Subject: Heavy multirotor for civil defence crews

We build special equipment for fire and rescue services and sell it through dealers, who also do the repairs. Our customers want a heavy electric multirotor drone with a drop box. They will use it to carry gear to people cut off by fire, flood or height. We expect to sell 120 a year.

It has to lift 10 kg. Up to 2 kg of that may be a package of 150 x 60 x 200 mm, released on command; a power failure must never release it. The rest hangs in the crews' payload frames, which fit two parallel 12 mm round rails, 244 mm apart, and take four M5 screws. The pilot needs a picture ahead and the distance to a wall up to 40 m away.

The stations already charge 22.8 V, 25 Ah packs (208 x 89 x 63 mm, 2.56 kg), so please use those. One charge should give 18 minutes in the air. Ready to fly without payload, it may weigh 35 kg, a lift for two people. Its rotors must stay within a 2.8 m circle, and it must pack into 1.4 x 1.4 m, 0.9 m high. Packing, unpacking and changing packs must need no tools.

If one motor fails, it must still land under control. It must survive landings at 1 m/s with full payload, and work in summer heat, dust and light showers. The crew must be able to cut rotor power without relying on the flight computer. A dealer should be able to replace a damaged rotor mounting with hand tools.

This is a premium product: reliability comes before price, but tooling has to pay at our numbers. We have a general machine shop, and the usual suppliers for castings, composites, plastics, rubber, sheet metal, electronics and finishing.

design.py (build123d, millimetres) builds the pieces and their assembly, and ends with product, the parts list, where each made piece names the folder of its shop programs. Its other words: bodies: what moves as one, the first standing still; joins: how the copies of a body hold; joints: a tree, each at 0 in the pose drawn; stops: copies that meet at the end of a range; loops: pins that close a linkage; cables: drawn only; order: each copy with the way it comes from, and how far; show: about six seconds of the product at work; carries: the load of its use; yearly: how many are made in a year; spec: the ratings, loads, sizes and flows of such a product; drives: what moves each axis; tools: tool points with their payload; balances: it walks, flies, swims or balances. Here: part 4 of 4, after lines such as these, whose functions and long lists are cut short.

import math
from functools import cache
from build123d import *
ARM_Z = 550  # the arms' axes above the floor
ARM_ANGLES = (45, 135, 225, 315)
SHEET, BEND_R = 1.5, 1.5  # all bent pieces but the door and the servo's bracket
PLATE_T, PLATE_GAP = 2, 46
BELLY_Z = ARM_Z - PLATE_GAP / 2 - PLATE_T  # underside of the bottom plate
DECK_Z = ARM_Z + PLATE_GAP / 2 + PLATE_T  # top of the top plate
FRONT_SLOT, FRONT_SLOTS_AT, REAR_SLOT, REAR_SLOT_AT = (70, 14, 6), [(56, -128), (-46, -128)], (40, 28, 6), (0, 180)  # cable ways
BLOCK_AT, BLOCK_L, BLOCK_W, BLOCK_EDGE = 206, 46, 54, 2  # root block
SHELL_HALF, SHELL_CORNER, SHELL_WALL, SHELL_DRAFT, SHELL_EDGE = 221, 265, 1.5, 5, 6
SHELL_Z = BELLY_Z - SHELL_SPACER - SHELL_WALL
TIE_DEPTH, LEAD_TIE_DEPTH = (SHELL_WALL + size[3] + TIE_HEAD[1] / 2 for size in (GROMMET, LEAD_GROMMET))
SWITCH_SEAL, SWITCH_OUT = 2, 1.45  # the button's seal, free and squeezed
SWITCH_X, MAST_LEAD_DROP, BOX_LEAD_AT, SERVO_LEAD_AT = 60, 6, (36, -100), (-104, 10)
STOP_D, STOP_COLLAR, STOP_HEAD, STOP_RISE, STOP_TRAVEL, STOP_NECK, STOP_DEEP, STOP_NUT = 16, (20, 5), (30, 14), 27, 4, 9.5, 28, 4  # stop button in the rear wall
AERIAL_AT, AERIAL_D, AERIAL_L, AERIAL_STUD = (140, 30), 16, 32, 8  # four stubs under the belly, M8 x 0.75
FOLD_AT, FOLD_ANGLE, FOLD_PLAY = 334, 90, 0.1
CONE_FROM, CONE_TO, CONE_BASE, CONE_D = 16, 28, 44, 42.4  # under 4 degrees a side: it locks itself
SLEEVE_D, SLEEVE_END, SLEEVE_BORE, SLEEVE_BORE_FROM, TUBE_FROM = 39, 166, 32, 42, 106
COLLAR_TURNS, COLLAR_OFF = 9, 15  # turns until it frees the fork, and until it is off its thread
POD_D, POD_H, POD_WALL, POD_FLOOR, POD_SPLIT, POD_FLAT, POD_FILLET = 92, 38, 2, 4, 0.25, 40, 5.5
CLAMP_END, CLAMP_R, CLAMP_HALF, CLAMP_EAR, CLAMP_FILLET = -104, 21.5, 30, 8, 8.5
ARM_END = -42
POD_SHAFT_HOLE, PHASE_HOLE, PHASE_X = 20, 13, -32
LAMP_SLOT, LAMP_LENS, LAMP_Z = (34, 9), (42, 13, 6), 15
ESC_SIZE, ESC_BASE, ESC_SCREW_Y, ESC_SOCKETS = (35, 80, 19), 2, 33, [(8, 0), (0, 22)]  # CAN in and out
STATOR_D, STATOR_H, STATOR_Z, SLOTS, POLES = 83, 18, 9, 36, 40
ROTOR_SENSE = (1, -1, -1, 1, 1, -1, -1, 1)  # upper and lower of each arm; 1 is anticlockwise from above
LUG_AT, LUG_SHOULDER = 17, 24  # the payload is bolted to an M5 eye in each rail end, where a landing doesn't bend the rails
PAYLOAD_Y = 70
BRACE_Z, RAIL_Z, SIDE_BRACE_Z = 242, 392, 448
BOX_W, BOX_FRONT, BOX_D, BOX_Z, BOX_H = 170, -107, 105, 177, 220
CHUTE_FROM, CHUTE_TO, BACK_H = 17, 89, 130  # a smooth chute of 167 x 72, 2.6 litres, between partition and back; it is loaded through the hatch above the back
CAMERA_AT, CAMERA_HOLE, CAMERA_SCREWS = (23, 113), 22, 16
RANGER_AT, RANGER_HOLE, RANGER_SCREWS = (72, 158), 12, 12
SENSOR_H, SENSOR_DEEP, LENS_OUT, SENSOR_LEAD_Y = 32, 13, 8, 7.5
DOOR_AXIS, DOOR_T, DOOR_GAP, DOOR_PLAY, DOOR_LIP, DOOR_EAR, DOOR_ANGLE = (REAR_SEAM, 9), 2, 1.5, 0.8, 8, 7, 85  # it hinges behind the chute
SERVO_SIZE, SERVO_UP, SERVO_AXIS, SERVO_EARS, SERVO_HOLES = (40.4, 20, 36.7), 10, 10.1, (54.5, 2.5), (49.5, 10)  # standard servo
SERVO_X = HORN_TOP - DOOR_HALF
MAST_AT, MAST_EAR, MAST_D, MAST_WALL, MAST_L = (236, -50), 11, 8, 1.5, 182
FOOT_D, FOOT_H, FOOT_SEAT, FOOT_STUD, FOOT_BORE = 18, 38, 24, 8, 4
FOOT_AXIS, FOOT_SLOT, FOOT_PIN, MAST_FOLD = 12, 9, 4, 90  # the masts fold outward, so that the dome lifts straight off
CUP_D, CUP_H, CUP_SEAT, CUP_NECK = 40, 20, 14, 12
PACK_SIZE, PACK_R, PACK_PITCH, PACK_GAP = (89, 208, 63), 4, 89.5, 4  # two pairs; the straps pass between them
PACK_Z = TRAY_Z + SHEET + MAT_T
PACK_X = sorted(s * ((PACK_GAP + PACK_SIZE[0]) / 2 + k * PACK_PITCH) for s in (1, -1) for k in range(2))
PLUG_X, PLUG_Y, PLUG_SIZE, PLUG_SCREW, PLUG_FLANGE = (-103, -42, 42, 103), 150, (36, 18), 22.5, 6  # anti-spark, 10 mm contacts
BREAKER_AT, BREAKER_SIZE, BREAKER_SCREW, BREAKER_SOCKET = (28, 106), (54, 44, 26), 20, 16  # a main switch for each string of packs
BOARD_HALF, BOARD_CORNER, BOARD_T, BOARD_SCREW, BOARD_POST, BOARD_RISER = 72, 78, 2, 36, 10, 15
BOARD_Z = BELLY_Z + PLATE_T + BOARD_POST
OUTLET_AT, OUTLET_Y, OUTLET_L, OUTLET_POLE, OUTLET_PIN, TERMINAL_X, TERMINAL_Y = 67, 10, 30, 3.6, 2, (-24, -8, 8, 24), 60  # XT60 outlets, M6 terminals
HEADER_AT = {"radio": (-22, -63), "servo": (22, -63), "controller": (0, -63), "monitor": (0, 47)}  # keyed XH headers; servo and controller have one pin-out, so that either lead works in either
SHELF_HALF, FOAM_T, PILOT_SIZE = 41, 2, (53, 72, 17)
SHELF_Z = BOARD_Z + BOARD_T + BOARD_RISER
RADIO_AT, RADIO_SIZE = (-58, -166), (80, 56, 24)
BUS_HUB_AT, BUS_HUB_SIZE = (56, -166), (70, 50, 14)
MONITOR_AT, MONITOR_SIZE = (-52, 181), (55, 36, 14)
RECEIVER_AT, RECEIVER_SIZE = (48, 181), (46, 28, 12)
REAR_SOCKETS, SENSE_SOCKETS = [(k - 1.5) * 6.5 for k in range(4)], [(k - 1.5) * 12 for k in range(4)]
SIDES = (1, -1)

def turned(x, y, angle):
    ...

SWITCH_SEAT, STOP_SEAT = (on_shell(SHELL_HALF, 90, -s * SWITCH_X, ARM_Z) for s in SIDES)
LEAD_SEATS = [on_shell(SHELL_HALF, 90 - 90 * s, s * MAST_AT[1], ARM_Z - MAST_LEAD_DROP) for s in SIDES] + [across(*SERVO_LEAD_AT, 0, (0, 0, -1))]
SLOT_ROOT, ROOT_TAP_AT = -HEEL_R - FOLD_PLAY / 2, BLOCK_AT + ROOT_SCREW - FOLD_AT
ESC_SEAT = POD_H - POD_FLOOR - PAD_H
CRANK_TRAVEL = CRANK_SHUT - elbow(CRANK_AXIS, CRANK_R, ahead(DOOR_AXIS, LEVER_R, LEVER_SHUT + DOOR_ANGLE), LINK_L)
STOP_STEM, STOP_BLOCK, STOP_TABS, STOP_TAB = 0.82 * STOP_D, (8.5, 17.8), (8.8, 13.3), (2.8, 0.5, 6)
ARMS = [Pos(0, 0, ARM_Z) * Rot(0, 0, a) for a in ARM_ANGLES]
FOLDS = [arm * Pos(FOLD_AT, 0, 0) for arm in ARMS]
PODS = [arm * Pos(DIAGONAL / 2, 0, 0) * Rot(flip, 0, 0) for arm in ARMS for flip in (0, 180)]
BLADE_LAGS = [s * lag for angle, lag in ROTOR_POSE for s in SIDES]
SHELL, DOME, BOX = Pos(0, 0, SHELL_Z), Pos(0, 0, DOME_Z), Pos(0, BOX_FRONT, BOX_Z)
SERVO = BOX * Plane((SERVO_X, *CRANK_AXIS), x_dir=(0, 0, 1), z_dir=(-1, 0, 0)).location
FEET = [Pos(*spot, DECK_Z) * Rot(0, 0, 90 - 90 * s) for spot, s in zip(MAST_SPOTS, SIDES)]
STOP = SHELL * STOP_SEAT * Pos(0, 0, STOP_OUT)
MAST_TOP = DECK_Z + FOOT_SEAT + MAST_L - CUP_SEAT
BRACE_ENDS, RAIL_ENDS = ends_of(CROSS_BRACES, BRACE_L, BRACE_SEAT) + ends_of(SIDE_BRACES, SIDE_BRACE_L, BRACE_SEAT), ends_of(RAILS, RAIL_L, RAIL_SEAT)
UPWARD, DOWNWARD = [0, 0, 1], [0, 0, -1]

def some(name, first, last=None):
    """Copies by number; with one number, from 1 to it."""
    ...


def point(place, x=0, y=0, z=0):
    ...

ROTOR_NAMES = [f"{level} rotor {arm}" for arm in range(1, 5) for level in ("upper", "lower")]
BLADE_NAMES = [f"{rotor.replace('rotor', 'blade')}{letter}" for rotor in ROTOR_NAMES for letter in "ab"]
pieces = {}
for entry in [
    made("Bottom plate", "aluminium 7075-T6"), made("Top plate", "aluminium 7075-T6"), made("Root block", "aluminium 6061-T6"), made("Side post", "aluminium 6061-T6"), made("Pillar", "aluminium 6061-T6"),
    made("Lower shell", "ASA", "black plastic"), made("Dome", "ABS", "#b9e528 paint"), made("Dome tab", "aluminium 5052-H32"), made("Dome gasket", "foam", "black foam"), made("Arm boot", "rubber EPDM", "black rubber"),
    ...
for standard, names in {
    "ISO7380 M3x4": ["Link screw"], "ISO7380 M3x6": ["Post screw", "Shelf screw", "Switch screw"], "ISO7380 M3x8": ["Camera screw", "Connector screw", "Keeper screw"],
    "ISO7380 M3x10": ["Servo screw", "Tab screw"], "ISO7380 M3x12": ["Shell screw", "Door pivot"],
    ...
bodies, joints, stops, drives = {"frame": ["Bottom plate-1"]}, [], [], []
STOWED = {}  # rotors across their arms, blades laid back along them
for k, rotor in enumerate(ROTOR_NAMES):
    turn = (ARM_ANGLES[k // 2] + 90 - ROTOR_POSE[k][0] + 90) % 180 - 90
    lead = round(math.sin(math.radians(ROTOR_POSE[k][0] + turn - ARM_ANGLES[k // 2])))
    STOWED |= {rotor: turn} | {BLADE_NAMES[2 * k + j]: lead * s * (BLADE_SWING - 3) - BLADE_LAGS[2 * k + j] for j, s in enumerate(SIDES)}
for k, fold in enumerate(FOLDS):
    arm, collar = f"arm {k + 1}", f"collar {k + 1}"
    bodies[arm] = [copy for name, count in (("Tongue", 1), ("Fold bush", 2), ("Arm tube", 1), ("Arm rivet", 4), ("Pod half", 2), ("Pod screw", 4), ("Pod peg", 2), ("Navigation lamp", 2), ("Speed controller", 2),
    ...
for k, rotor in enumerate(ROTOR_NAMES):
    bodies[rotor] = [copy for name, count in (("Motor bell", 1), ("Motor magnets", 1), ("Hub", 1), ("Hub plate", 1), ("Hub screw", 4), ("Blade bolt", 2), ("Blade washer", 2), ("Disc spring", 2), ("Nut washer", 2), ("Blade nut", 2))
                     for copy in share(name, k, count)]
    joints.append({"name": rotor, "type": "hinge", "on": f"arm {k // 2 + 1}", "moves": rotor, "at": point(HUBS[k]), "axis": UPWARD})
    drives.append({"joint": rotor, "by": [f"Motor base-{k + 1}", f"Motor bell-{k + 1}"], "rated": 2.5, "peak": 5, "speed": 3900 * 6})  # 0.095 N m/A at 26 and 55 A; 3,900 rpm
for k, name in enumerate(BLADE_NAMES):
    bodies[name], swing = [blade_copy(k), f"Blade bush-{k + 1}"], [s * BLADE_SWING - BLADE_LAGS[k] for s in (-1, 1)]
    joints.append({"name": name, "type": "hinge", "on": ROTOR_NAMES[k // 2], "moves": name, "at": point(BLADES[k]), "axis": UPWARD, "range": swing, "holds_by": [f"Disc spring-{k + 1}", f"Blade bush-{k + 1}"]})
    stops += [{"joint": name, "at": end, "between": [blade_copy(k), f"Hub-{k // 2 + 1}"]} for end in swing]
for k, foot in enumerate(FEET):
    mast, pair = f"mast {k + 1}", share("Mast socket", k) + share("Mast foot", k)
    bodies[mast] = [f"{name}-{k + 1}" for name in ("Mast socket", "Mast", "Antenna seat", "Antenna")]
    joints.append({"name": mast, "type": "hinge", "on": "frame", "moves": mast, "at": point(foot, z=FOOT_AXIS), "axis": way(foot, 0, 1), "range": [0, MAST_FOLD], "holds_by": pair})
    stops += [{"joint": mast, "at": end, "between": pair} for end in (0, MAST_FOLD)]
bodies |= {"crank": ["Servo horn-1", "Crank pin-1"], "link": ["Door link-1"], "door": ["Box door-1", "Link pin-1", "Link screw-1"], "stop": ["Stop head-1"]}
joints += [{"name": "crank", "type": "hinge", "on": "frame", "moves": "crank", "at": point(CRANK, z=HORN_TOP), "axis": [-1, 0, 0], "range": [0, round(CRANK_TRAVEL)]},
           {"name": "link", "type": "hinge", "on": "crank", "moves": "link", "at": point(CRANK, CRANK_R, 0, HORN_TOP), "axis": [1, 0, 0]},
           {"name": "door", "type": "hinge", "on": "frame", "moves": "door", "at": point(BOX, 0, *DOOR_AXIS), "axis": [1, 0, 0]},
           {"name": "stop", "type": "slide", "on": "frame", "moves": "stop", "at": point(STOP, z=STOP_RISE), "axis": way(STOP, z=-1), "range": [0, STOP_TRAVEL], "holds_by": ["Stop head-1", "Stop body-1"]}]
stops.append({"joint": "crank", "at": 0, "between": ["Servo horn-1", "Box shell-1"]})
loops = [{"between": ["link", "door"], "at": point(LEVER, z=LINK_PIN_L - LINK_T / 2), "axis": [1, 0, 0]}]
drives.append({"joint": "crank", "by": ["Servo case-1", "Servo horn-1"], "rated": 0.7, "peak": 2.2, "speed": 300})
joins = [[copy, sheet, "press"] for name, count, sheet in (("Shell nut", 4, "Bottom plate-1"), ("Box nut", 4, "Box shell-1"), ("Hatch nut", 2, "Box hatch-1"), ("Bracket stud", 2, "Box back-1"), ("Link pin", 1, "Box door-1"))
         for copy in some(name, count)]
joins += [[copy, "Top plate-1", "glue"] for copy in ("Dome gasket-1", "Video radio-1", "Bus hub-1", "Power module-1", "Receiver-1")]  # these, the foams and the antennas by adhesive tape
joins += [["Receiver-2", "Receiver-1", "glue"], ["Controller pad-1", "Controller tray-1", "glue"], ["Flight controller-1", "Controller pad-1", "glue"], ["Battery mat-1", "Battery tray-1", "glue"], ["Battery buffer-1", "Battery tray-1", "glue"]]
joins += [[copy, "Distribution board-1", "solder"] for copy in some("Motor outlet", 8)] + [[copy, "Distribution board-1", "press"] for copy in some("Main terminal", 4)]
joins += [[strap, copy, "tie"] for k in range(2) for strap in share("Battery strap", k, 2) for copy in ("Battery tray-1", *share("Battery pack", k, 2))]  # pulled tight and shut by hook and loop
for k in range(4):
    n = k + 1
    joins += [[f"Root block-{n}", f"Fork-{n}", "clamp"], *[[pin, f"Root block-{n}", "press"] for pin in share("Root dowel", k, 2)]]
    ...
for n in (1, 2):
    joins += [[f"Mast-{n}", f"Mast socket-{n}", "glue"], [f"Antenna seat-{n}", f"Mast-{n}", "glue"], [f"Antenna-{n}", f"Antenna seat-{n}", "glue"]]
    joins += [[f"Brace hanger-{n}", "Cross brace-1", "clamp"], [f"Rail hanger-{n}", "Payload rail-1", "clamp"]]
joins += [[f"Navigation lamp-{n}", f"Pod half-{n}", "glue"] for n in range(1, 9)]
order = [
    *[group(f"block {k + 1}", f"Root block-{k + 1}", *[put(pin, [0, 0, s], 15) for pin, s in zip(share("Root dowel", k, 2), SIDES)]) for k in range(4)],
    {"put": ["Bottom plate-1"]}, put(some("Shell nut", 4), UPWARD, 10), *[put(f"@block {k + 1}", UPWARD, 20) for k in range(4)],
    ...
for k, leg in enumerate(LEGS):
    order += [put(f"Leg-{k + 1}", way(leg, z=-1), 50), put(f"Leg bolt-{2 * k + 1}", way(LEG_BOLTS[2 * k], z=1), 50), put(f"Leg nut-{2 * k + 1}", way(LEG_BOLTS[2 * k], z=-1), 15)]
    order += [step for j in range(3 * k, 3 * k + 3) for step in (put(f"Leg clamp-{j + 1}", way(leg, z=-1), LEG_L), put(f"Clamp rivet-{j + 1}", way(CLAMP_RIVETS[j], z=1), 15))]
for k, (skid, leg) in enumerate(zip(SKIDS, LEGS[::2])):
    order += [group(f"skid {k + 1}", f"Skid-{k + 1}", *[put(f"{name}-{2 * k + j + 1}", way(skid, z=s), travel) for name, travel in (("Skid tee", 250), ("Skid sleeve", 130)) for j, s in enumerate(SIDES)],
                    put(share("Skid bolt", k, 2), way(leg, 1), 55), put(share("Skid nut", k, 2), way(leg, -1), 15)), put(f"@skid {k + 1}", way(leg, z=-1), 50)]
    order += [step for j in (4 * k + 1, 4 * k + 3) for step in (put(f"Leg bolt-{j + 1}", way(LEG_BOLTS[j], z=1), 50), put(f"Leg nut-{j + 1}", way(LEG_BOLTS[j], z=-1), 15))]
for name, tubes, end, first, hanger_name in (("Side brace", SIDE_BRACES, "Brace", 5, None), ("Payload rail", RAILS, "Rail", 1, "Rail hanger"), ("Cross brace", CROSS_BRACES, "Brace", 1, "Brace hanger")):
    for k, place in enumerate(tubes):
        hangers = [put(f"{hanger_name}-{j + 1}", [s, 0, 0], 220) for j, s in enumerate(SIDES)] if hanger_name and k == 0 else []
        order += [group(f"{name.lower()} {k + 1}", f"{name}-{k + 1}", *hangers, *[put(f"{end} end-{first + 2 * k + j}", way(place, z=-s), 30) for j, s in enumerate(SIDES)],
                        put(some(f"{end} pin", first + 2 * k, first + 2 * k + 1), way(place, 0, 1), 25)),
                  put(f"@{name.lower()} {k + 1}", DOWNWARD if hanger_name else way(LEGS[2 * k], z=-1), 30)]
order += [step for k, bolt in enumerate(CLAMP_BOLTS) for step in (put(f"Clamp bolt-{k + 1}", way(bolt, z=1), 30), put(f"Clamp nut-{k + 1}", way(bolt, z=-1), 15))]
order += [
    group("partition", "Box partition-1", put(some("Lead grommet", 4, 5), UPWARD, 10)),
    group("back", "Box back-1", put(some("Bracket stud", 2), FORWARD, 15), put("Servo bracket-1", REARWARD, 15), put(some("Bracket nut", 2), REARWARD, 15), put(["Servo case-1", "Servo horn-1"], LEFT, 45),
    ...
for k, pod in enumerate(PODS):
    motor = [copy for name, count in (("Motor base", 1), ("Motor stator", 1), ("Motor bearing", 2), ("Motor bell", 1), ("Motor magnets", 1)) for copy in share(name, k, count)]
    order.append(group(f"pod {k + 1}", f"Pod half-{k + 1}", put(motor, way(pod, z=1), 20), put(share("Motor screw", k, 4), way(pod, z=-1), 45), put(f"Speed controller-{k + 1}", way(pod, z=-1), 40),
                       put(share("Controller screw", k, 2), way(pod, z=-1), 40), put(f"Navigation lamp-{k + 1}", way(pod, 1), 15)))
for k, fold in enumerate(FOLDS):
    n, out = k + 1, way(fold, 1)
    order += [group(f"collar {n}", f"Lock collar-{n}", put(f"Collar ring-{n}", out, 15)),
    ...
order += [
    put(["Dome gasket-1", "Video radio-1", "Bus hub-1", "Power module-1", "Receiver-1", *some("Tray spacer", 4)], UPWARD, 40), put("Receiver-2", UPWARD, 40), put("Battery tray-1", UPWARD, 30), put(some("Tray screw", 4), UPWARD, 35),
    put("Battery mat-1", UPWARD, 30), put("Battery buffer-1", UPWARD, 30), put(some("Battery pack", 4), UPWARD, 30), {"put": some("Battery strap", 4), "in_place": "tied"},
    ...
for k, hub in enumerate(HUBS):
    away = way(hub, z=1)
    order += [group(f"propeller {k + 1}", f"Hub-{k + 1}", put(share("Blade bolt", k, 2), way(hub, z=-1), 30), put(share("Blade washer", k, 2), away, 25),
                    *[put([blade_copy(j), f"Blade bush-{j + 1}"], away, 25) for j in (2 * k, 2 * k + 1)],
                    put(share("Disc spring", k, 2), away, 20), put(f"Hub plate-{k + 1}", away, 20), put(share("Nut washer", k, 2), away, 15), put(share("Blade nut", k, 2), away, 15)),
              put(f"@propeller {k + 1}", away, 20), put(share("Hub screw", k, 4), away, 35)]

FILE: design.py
# ---- Cables
def cable(d, colour, *runs):
    """A lead through the corners of its runs (body, place, corners ...), bent to 3.5 diameters' radius."""
    corners = [(body, Vector(point(place, *spot))) for body, place, *spots in runs for spot in spots]
    ways = [(b - a).normalized() for (_, a), (_, b) in zip(corners, corners[1:])]
    through, r = [(*corners[0], ways[0])], 3.5 * d
    for (body, p), a, b in zip(corners[1:], ways, ways[1:]):
        half = math.radians(a.get_angle(b)) / 2
        arc = [(p - a * r * math.tan(half), a), (p + (b - a).normalized() * r * (1 / math.cos(half) - 1), (a + b).normalized()), (p + b * r * math.tan(half), b)] if half > 0.1 else [(p, (a + b).normalized())]
        through += [(body, *spot) for spot in arc]
    return {"d": d, "finish": f"{colour} rubber", "through": [[body, [round(v, 2) for v in p], [round(v, 4) for v in w]] for body, p, w in through + [(*corners[-1], ways[-1])]]}


def in_frame(*corners):
    return "frame", Location(), *corners


def to_header(name):
    return (*HEADER_AT[name], PORT_Z - 4), (*HEADER_AT[name], BOARD_Z + BOARD_T)


def up_to_deck(place, size, x):
    """Through a front slot into a socket of the hub or the radio."""
    return (place[0] + x, SLOT_Y, DECK_Z + size[2] / 2), (place[0] + x, place[1] + size[1] / 2 - 3, DECK_Z + size[2] / 2)


def down_arm(k, loop, y, z):
    """Through a service loop in the body, then through fork and tongue; an arm's five leads lie in one braided sleeve"""
    return [("frame", ARMS[k], *loop, (BLOCK_AT - 2, y, z)), ("frame", FOLDS[k], (SLOT_ROOT - 2, y, z)), (f"arm {k + 1}", FOLDS[k], (CONE_FROM + 6, y, z), (SLEEVE_END, y, z))]


def down_from(place, size, k, low, rise=0, lane=10):
    """Out of the k-th socket of the power module or a receiver, and down through the rear slot; the second receiver lies higher by its rise."""
    side, y, z = math.copysign(1, place[0]), place[1] + REAR_SOCKETS[k], DECK_Z + size[2] / 2 + rise
    return (place[0] - side * (size[0] / 2 - 3), y, z), (side * lane, y, z), (side * lane, y, low)


def into_switch(x):
    return (x, BREAKER_END + 22, SOCKET_Z), (x, BREAKER_END - 3, SOCKET_Z)


def to_stop(sx, sy):
    return "frame", STOP, *[(sx * STOP_TABS[0] / 2, sy * STOP_TABS[1] / 2, -STOP_DEEP - STOP_TAB[2] - out) for out in (6, -2)]


def down_to_aerial(sx, sy):
    return [(sx * AERIAL_AT[0], sy * AERIAL_AT[1], z) for z in (COAX_Z, SHELL_Z + AERIAL_STUD)]


LOOP = [(116, -7), (122, 19), (150, 19), (156, -12), (182, -12)]  # along the arm, and above its axis; the signal lead's lies the other way up
MAIN_D, POWER_D, LEAD_D, COAX_D, PLUG_POLE, WIRE_AT = 6, 4, 3, 2, 8, 3  # 8 AWG, 12 AWG, 16 AWG or a screened multicore, and RG178
JUMPER_D = 1.2  # 26 AWG
PORT_Z, PORT_Y = SHELF_Z + SHEET + FOAM_T + PILOT_SIZE[2] / 2, PILOT_SIZE[1] / 2 - 3  # the flight controller's sockets
HUB, RADIO, SLOT_Y = (BUS_HUB_AT, BUS_HUB_SIZE), (RADIO_AT, RADIO_SIZE), FRONT_SLOTS_AT[0][1] + 2
MONITOR, RECEIVER = (MONITOR_AT, MONITOR_SIZE), (RECEIVER_AT, RECEIVER_SIZE)
BREAKER_END, SOCKET_Z, COAX_Z = BREAKER_AT[1] + BREAKER_SIZE[1] / 2, BELLY_Z + PLATE_T + BREAKER_SIZE[2] / 2, ARM_Z + 7
PLUG_TOP, PLUG_UNDER, LOW_Z, LUG_Z, ESC_Z = DECK_Z + 24, DECK_Z - 16, BELLY_Z + 9, BOARD_Z + BOARD_T + 9, ESC_SEAT - ESC_SIZE[2]
WIRES = ((1, "red"), (-1, "black"))

# Main rail, 45.6 V, 125 A hovering and 440 A for seconds: four packs of 22.8 V, each on an anti-spark plug (220 A peak), make two strings. Each string has a main switch with a 150 A fuse and a current sensor.
#   8 AWG mains go on to the board's four M6 terminals. Each of its eight XT60 outlets has a 60 A fuse; a 12 AWG pair runs to one speed controller of 80 A, and three 12 AWG phase leads to its motor (55 A peak).
# Stop: a main switch conducts only while its enable line is live. This runs from its own receiver's switched output through its own contact of the latching stop button, and no flight computer lies in it.
#   The line's lead has three cores: two pass the button, and bring the receiver 5 V from the same main switch.
#   The crew plugs in, closes the dome, loads the box and releases the button with the rail dead, and switches it on and off by the handset, from outside the rotors.
# 12 V, 3 A: fused converter on the board; header "radio" feeds the video radio, and the radio's port the camera (1 A in all). The lamps take 12 V from their speed controllers.
# 5 V, 3 A: fused converter on the board; header "servo" feeds the servo (2.5 A at stall), and header "controller" the flight controller's second supply input.
# 5 V, 3 A, for flying: the power module, on the standby outputs of both main switches. It feeds the flight controller, and that the hub, antennas and rangefinder (1.4 A in all). The receivers don't hang on it: each has 5 V from its own main switch.
#   It reads both currents, the rail's voltage from header "monitor", and each pack's cells and thermistor; on a fault the flight controller lands.
# Signals: one CAN lead an arm, from the flight controller to the upper speed controller, and a plugged loop on to the lower one; no encoders and no brakes. Antennas and rangefinder are on the hub.
#   Under the belly, the radio has two aerials and each receiver one; a jumper passes on to each receiver what the other hears.
#   Each receiver has its own signal lead to the flight controller, which follows whichever still works, so that the pilot keeps control on one string. The servo's pulse comes through header "controller". The arming button is on the flight controller's safety input.
cables = []
for x in PLUG_X:
    cables += [cable(MAIN_D, colour, in_frame((pole, PACK_SIZE[1] / 2, PACK_Z + 45), (pole, PLUG_Y, PACK_Z + 45), (pole, PLUG_Y, PLUG_TOP))) for s, colour in WIRES for pole in [x - s * math.copysign(PLUG_POLE, x)]]
for s in SIDES:
    inner, outer, bottom = s * PLUG_X[2], s * PLUG_X[3], PLUG_UNDER - 22
    cables.append(cable(MAIN_D, "red", in_frame(*[(x, PLUG_Y, z) for x, z in ((inner + s * PLUG_POLE, PLUG_UNDER), (inner + s * PLUG_POLE, bottom), (outer - s * PLUG_POLE, bottom), (outer - s * PLUG_POLE, PLUG_UNDER))])))
    cables += [cable(MAIN_D, colour, in_frame((x, PLUG_Y, PLUG_UNDER), (x, PLUG_Y, bottom), *[(u, v, bottom) for u, v in end]))
               for x, colour, end in ((inner - s * PLUG_POLE, "red", [(inner - s * PLUG_POLE, BREAKER_END)]),
                                      (outer + s * PLUG_POLE, "black", [(s * 80, BREAKER_END - 10), (s * (BREAKER_AT[0] + BREAKER_SIZE[0] / 2), BREAKER_END - 10)]))]
    cables += [cable(MAIN_D, colour, in_frame((s * lug, BREAKER_END - BREAKER_SIZE[1], LUG_Z), (s * lug, TERMINAL_Y + 5, LUG_Z))) for lug, (_, colour) in zip(TERMINAL_X[2:], WIRES)]
for x, socket in zip(PACK_X, SENSE_SOCKETS):
    high, end = PACK_Z + 55, (MONITOR_AT[0] + socket, MONITOR_AT[1])
    cables.append(cable(LEAD_D, "white", in_frame((x, PACK_SIZE[1] / 2, high), (x, PACK_SIZE[1] / 2 + 18, high), (*end, high), (*end, DECK_Z + MONITOR_SIZE[2] - 3))))
for k, angle in enumerate(ARM_ANGLES):
    arm, (sx, sy), outlet_z = f"arm {k + 1}", turned(math.sqrt(2), 0, angle), BOARD_Z + BOARD_T + 4 - ARM_Z
    for pod, s in zip(PODS[2 * k:], SIDES):
        for j, colour in WIRES:
            y, lane = s * OUTLET_Y + j * OUTLET_POLE, 7.5 + 2.5 * j * s
            cables.append(cable(POWER_D, colour, *down_arm(k, [(OUTLET_AT + OUTLET_L, y, outlet_z), *[(x, y, z) for x, z in LOOP]], s * WIRE_AT, j * WIRE_AT),
                                (arm, pod, (CLAMP_END, lane, 0), (ARM_END + 3, lane, 0), (-ESC_SIZE[0] / 2 - 7, lane, ESC_Z + 3), (-ESC_SIZE[0] / 2, lane, ESC_Z + 3))))
        cables += [cable(POWER_D, "black", (arm, pod, (PHASE_X, y, POD_H + STATOR_Z - 2), (PHASE_X, y, ESC_Z + 9), (-ESC_SIZE[0] / 2, y, ESC_Z + 9))) for y in (-4.1, 0, 4.1)]
        cables.append(cable(2, "black", (arm, pod, (POD_FLAT - 8, 0, LAMP_Z), (ESC_SIZE[0] / 2, 0, LAMP_Z))))
    cables.append(cable(LEAD_D, "grey", in_frame((sx * (PILOT_SIZE[0] / 2 - 3), sy * 20, PORT_Z), (sx * 50, sy * 20, PORT_Z)), *down_arm(k, [(95, 0, 14), *[(x, 0, 7 - z) for x, z in LOOP]], 0, 0),
                        (arm, PODS[2 * k], (*ESC_SOCKETS[0], 0), (*ESC_SOCKETS[0], ESC_Z + 4))))
    bight = [(*ESC_SOCKETS[1], ESC_Z + 4), (*ESC_SOCKETS[1], 0), (28, ESC_SOCKETS[1][1], 0)]  # long enough to be plugged with the halves 60 mm apart
    cables.append(cable(LEAD_D, "grey", (arm, PODS[2 * k], *bight), (arm, PODS[2 * k + 1], *bight[::-1])))
for k, (s, seat, port) in enumerate(zip(SIDES, LEAD_SEATS, (24, 8))):  # down the masts to the hub
    out = (MAST_AT[0] - abs(seat.position.X)) / math.cos(math.radians(SHELL_DRAFT))
    cables.append(cable(LEAD_D, "black", (f"mast {k + 1}", FEET[k], (0, 0, MAST_TOP + CUP_H - DECK_Z), (0, 0, FOOT_SEAT)), ("frame", FEET[k], (0, 0, 0)), ("frame", SHELL * seat, (0, 0, out), (0, 0, -28)),
                        in_frame((s * 160, -95, LOW_Z), (BUS_HUB_AT[0] + port, SLOT_Y, LOW_Z), *up_to_deck(*HUB, port))))
for s, (x, z), end in ((-1, CAMERA_AT, [(RADIO_AT[0] + 25, SLOT_Y, ARM_Z - 4), *up_to_deck(*RADIO, 25)]), (1, RANGER_AT, [(BUS_HUB_AT[0] - 8, SLOT_Y, ARM_Z), *up_to_deck(*HUB, -8)])):  # up the box's front bay
    cables.append(cable(LEAD_D, "black", ("frame", BOX, *[(x, SENSOR_LEAD_Y, high) for high in (z + SENSOR_H / 2, BOX_H - 24, BOX_H - LEAD_TIE_DEPTH, BOX_H + 30)]),
                        ("frame", Pos(s * LEAD_D / 2, 0, 0), *[(*BOX_LEAD_AT, high) for high in (SHELL_Z - 30, SHELL_Z + TIE_DEPTH, ARM_Z - 4 + 2 * s)]), in_frame(*end)))
servo_lead = SERVO_UP - SERVO_SIZE[2] + 4
cables.append(cable(LEAD_D, "black", ("frame", SERVO, (SERVO_AXIS, 0, servo_lead), (40, 0, servo_lead), (40, 0, SERVO_X - SERVO_LEAD_AT[0])),
                    in_frame((*SERVO_LEAD_AT, SHELL_Z - 30), (*SERVO_LEAD_AT, SHELL_Z + LEAD_TIE_DEPTH), (*SERVO_LEAD_AT, PORT_Z - 7), (-50, -84, PORT_Z - 7), (HEADER_AT["servo"][0], -84, PORT_Z - 4), *to_header("servo"))))
cables += [cable(LEAD_D, "black", in_frame(*corners)) for corners in (
    [*to_header("radio")[::-1], (HEADER_AT["radio"][0], -90, PORT_Z - 4), (RADIO_AT[0] - 3, SLOT_Y, PORT_Z - 4), *up_to_deck(*RADIO, -3)],
    [(-15, -PORT_Y, PORT_Z), (-15, -90, PORT_Z), (RADIO_AT[0] + 3, SLOT_Y, PORT_Z - 8), *up_to_deck(*RADIO, 3)],
    [(15, -PORT_Y, PORT_Z), (15, -90, PORT_Z), (BUS_HUB_AT[0] - 24, SLOT_Y, ARM_Z + 4), *up_to_deck(*HUB, -24)],
    [(0, -PORT_Y, PORT_Z), (*HEADER_AT["controller"], PORT_Z), to_header("controller")[1]],
    [*down_from(*MONITOR, 0, ARM_Z + 8), (-15, 110, PORT_Z), (-15, PORT_Y, PORT_Z)], [*down_from(*RECEIVER, 0, ARM_Z + 8), (15, 110, PORT_Z), (15, PORT_Y, PORT_Z)],
    [*down_from(*RECEIVER, 0, PORT_Z, RECEIVER_SIZE[2], 6), (0, 110, PORT_Z), (0, PORT_Y, PORT_Z)],  # the second receiver's signals
    [*down_from(*MONITOR, 1, ARM_Z + 7), (0, 130, ARM_Z + 8), *to_header("monitor")],
    *[[*down_from(*MONITOR, k, SOCKET_Z), *into_switch(s * (BREAKER_AT[0] - BREAKER_SOCKET))] for k, s in ((2, -1), (3, 1))])]
cables += [cable(COAX_D, "black", in_frame(*corners)) for corners in (
    [*up_to_deck(*RADIO, -17)[::-1], (RADIO_AT[0] - 17, SLOT_Y, COAX_Z), (-110, -70, COAX_Z), *down_to_aerial(-1, -1)],
    [*up_to_deck(*RADIO, -11)[::-1], (RADIO_AT[0] - 11, SLOT_Y, COAX_Z - 4), (-20, -112, COAX_Z - 4), (60, -108, COAX_Z), *down_to_aerial(1, -1)],
    *[[*down_from(*RECEIVER, k, low, rise), (s * 6, 150, low), (s * 6, 100, COAX_Z), *down_to_aerial(s, 1)] for k, s, low, rise in ((2, 1, COAX_Z, 0), (3, -1, COAX_Z - 3, RECEIVER_SIZE[2]))])]
cables.append(cable(2, "red", in_frame(*down_from(*RECEIVER, 1, ARM_Z + 7)), to_stop(1, -1)))  # the first receiver's enable line, on to the left main switch
cables.append(cable(2, "red", in_frame(*down_from(*RECEIVER, 1, ARM_Z + 10, RECEIVER_SIZE[2], 6)), to_stop(-1, -1)))  # the second receiver's, on to the right one
cables.append(cable(JUMPER_D, "white", in_frame(*[(RECEIVER_AT[0] + RECEIVER_SIZE[0] / 2 + out, RECEIVER_AT[1], DECK_Z + RECEIVER_SIZE[2] * level) for out, level in ((-3, 0.5), (9, 0.5), (9, 1.5), (-3, 1.5))])))
for s in SIDES:
    x = s * (BREAKER_AT[0] + BREAKER_SOCKET)
    cables.append(cable(2, "red", in_frame(*into_switch(x)[::-1], (x, BREAKER_END + 34, SOCKET_Z + 2)), to_stop(-s, 1)))
cables.append(cable(LEAD_D, "black", ("frame", SHELL * SWITCH_SEAT, (0, 0, SWITCH_OUT - 16), (0, 0, -36)), in_frame((72, PLUG_Y, ARM_Z + 3), (72, 120, PORT_Z + 4), (84, 0, PORT_Z), (PILOT_SIZE[0] / 2 - 3, 0, PORT_Z))))

SPREAD = {name: -lag for name, lag in zip(BLADE_NAMES, BLADE_LAGS)}
spun = lambda turns: {name: 360 * turns * sense for name, sense in zip(ROTOR_NAMES, ROTOR_SENSE)}
all_of = lambda name, count, value: {f"{name} {k + 1}": value for k in range(count)}
product = {
    "name": "Civil defence coaxial multirotor",
    "yearly": 120,
    "pieces": pieces, "bodies": bodies, "joins": joins, "joints": joints, "stops": stops, "loops": loops, "drives": drives, "cables": cables, "order": order,
    "balances": True,
    "tools": [{"on": "Rail end-1", "at": [0, PAYLOAD_Y, RAIL_Z], "payload_kg": 10},  # it hangs behind the box, from the eyes of all four rail ends
              {"on": "Box door-1", "at": point(BOX, 0, (CHUTE_FROM + CHUTE_TO) / 2, -DOOR_GAP), "payload_kg": 2}],  # the share of it that fits into the box, and is dropped
    "carries": [{"on": some("Payload rail", 2), "newtons": 100}, {"on": ["Box shell-1"], "newtons": 100}],
    "show": [
        {"move": spun(1) | SPREAD, "seconds": 0.8}, {"light": True, "seconds": 0.2}, {"move": spun(4) | {"crank": round(CRANK_TRAVEL)}, "seconds": 1.1, "steady": True},
        {"move": spun(6) | {"crank": 0}, "seconds": 0.8, "steady": True}, {"move": STOWED | {name: STOWED[name] + turn for name, turn in spun(7).items()}, "seconds": 1},
        {"move": all_of("mast", 2, MAST_FOLD), "seconds": 0.5}, {"move": all_of("mast", 2, 0) | all_of("collar", 4, 360 * COLLAR_TURNS), "seconds": 0.6},
        {"move": all_of("fold", 4, FOLD_ANGLE), "seconds": 1.3}, {"move": all_of("collar", 4, 0), "seconds": 0.6},
    ],
    "spec": {"grams": 27500, "volts": 45.6, "watts": 5700, "run_hours": 0.3,
             "loads": [{"on": "Pod half-1", "newtons": 230, "way": UPWARD, "at": point(PODS[0], z=POD_H)},  # full thrust of both rotors, put on the upper half alone
                       {"on": "Box door-1", "newtons": 60, "way": DOWNWARD, "at": point(BOX, 0, (CHUTE_FROM + CHUTE_TO) / 2, -DOOR_GAP)},  # 2 kg at full thrust
                       {"on": "Rail end-3", "newtons": 430, "way": DOWNWARD, "at": point(RAIL_ENDS[2], z=LUG_AT)}]},  # a rear eye's share of 10 kg in a landing at 1 m/s
}
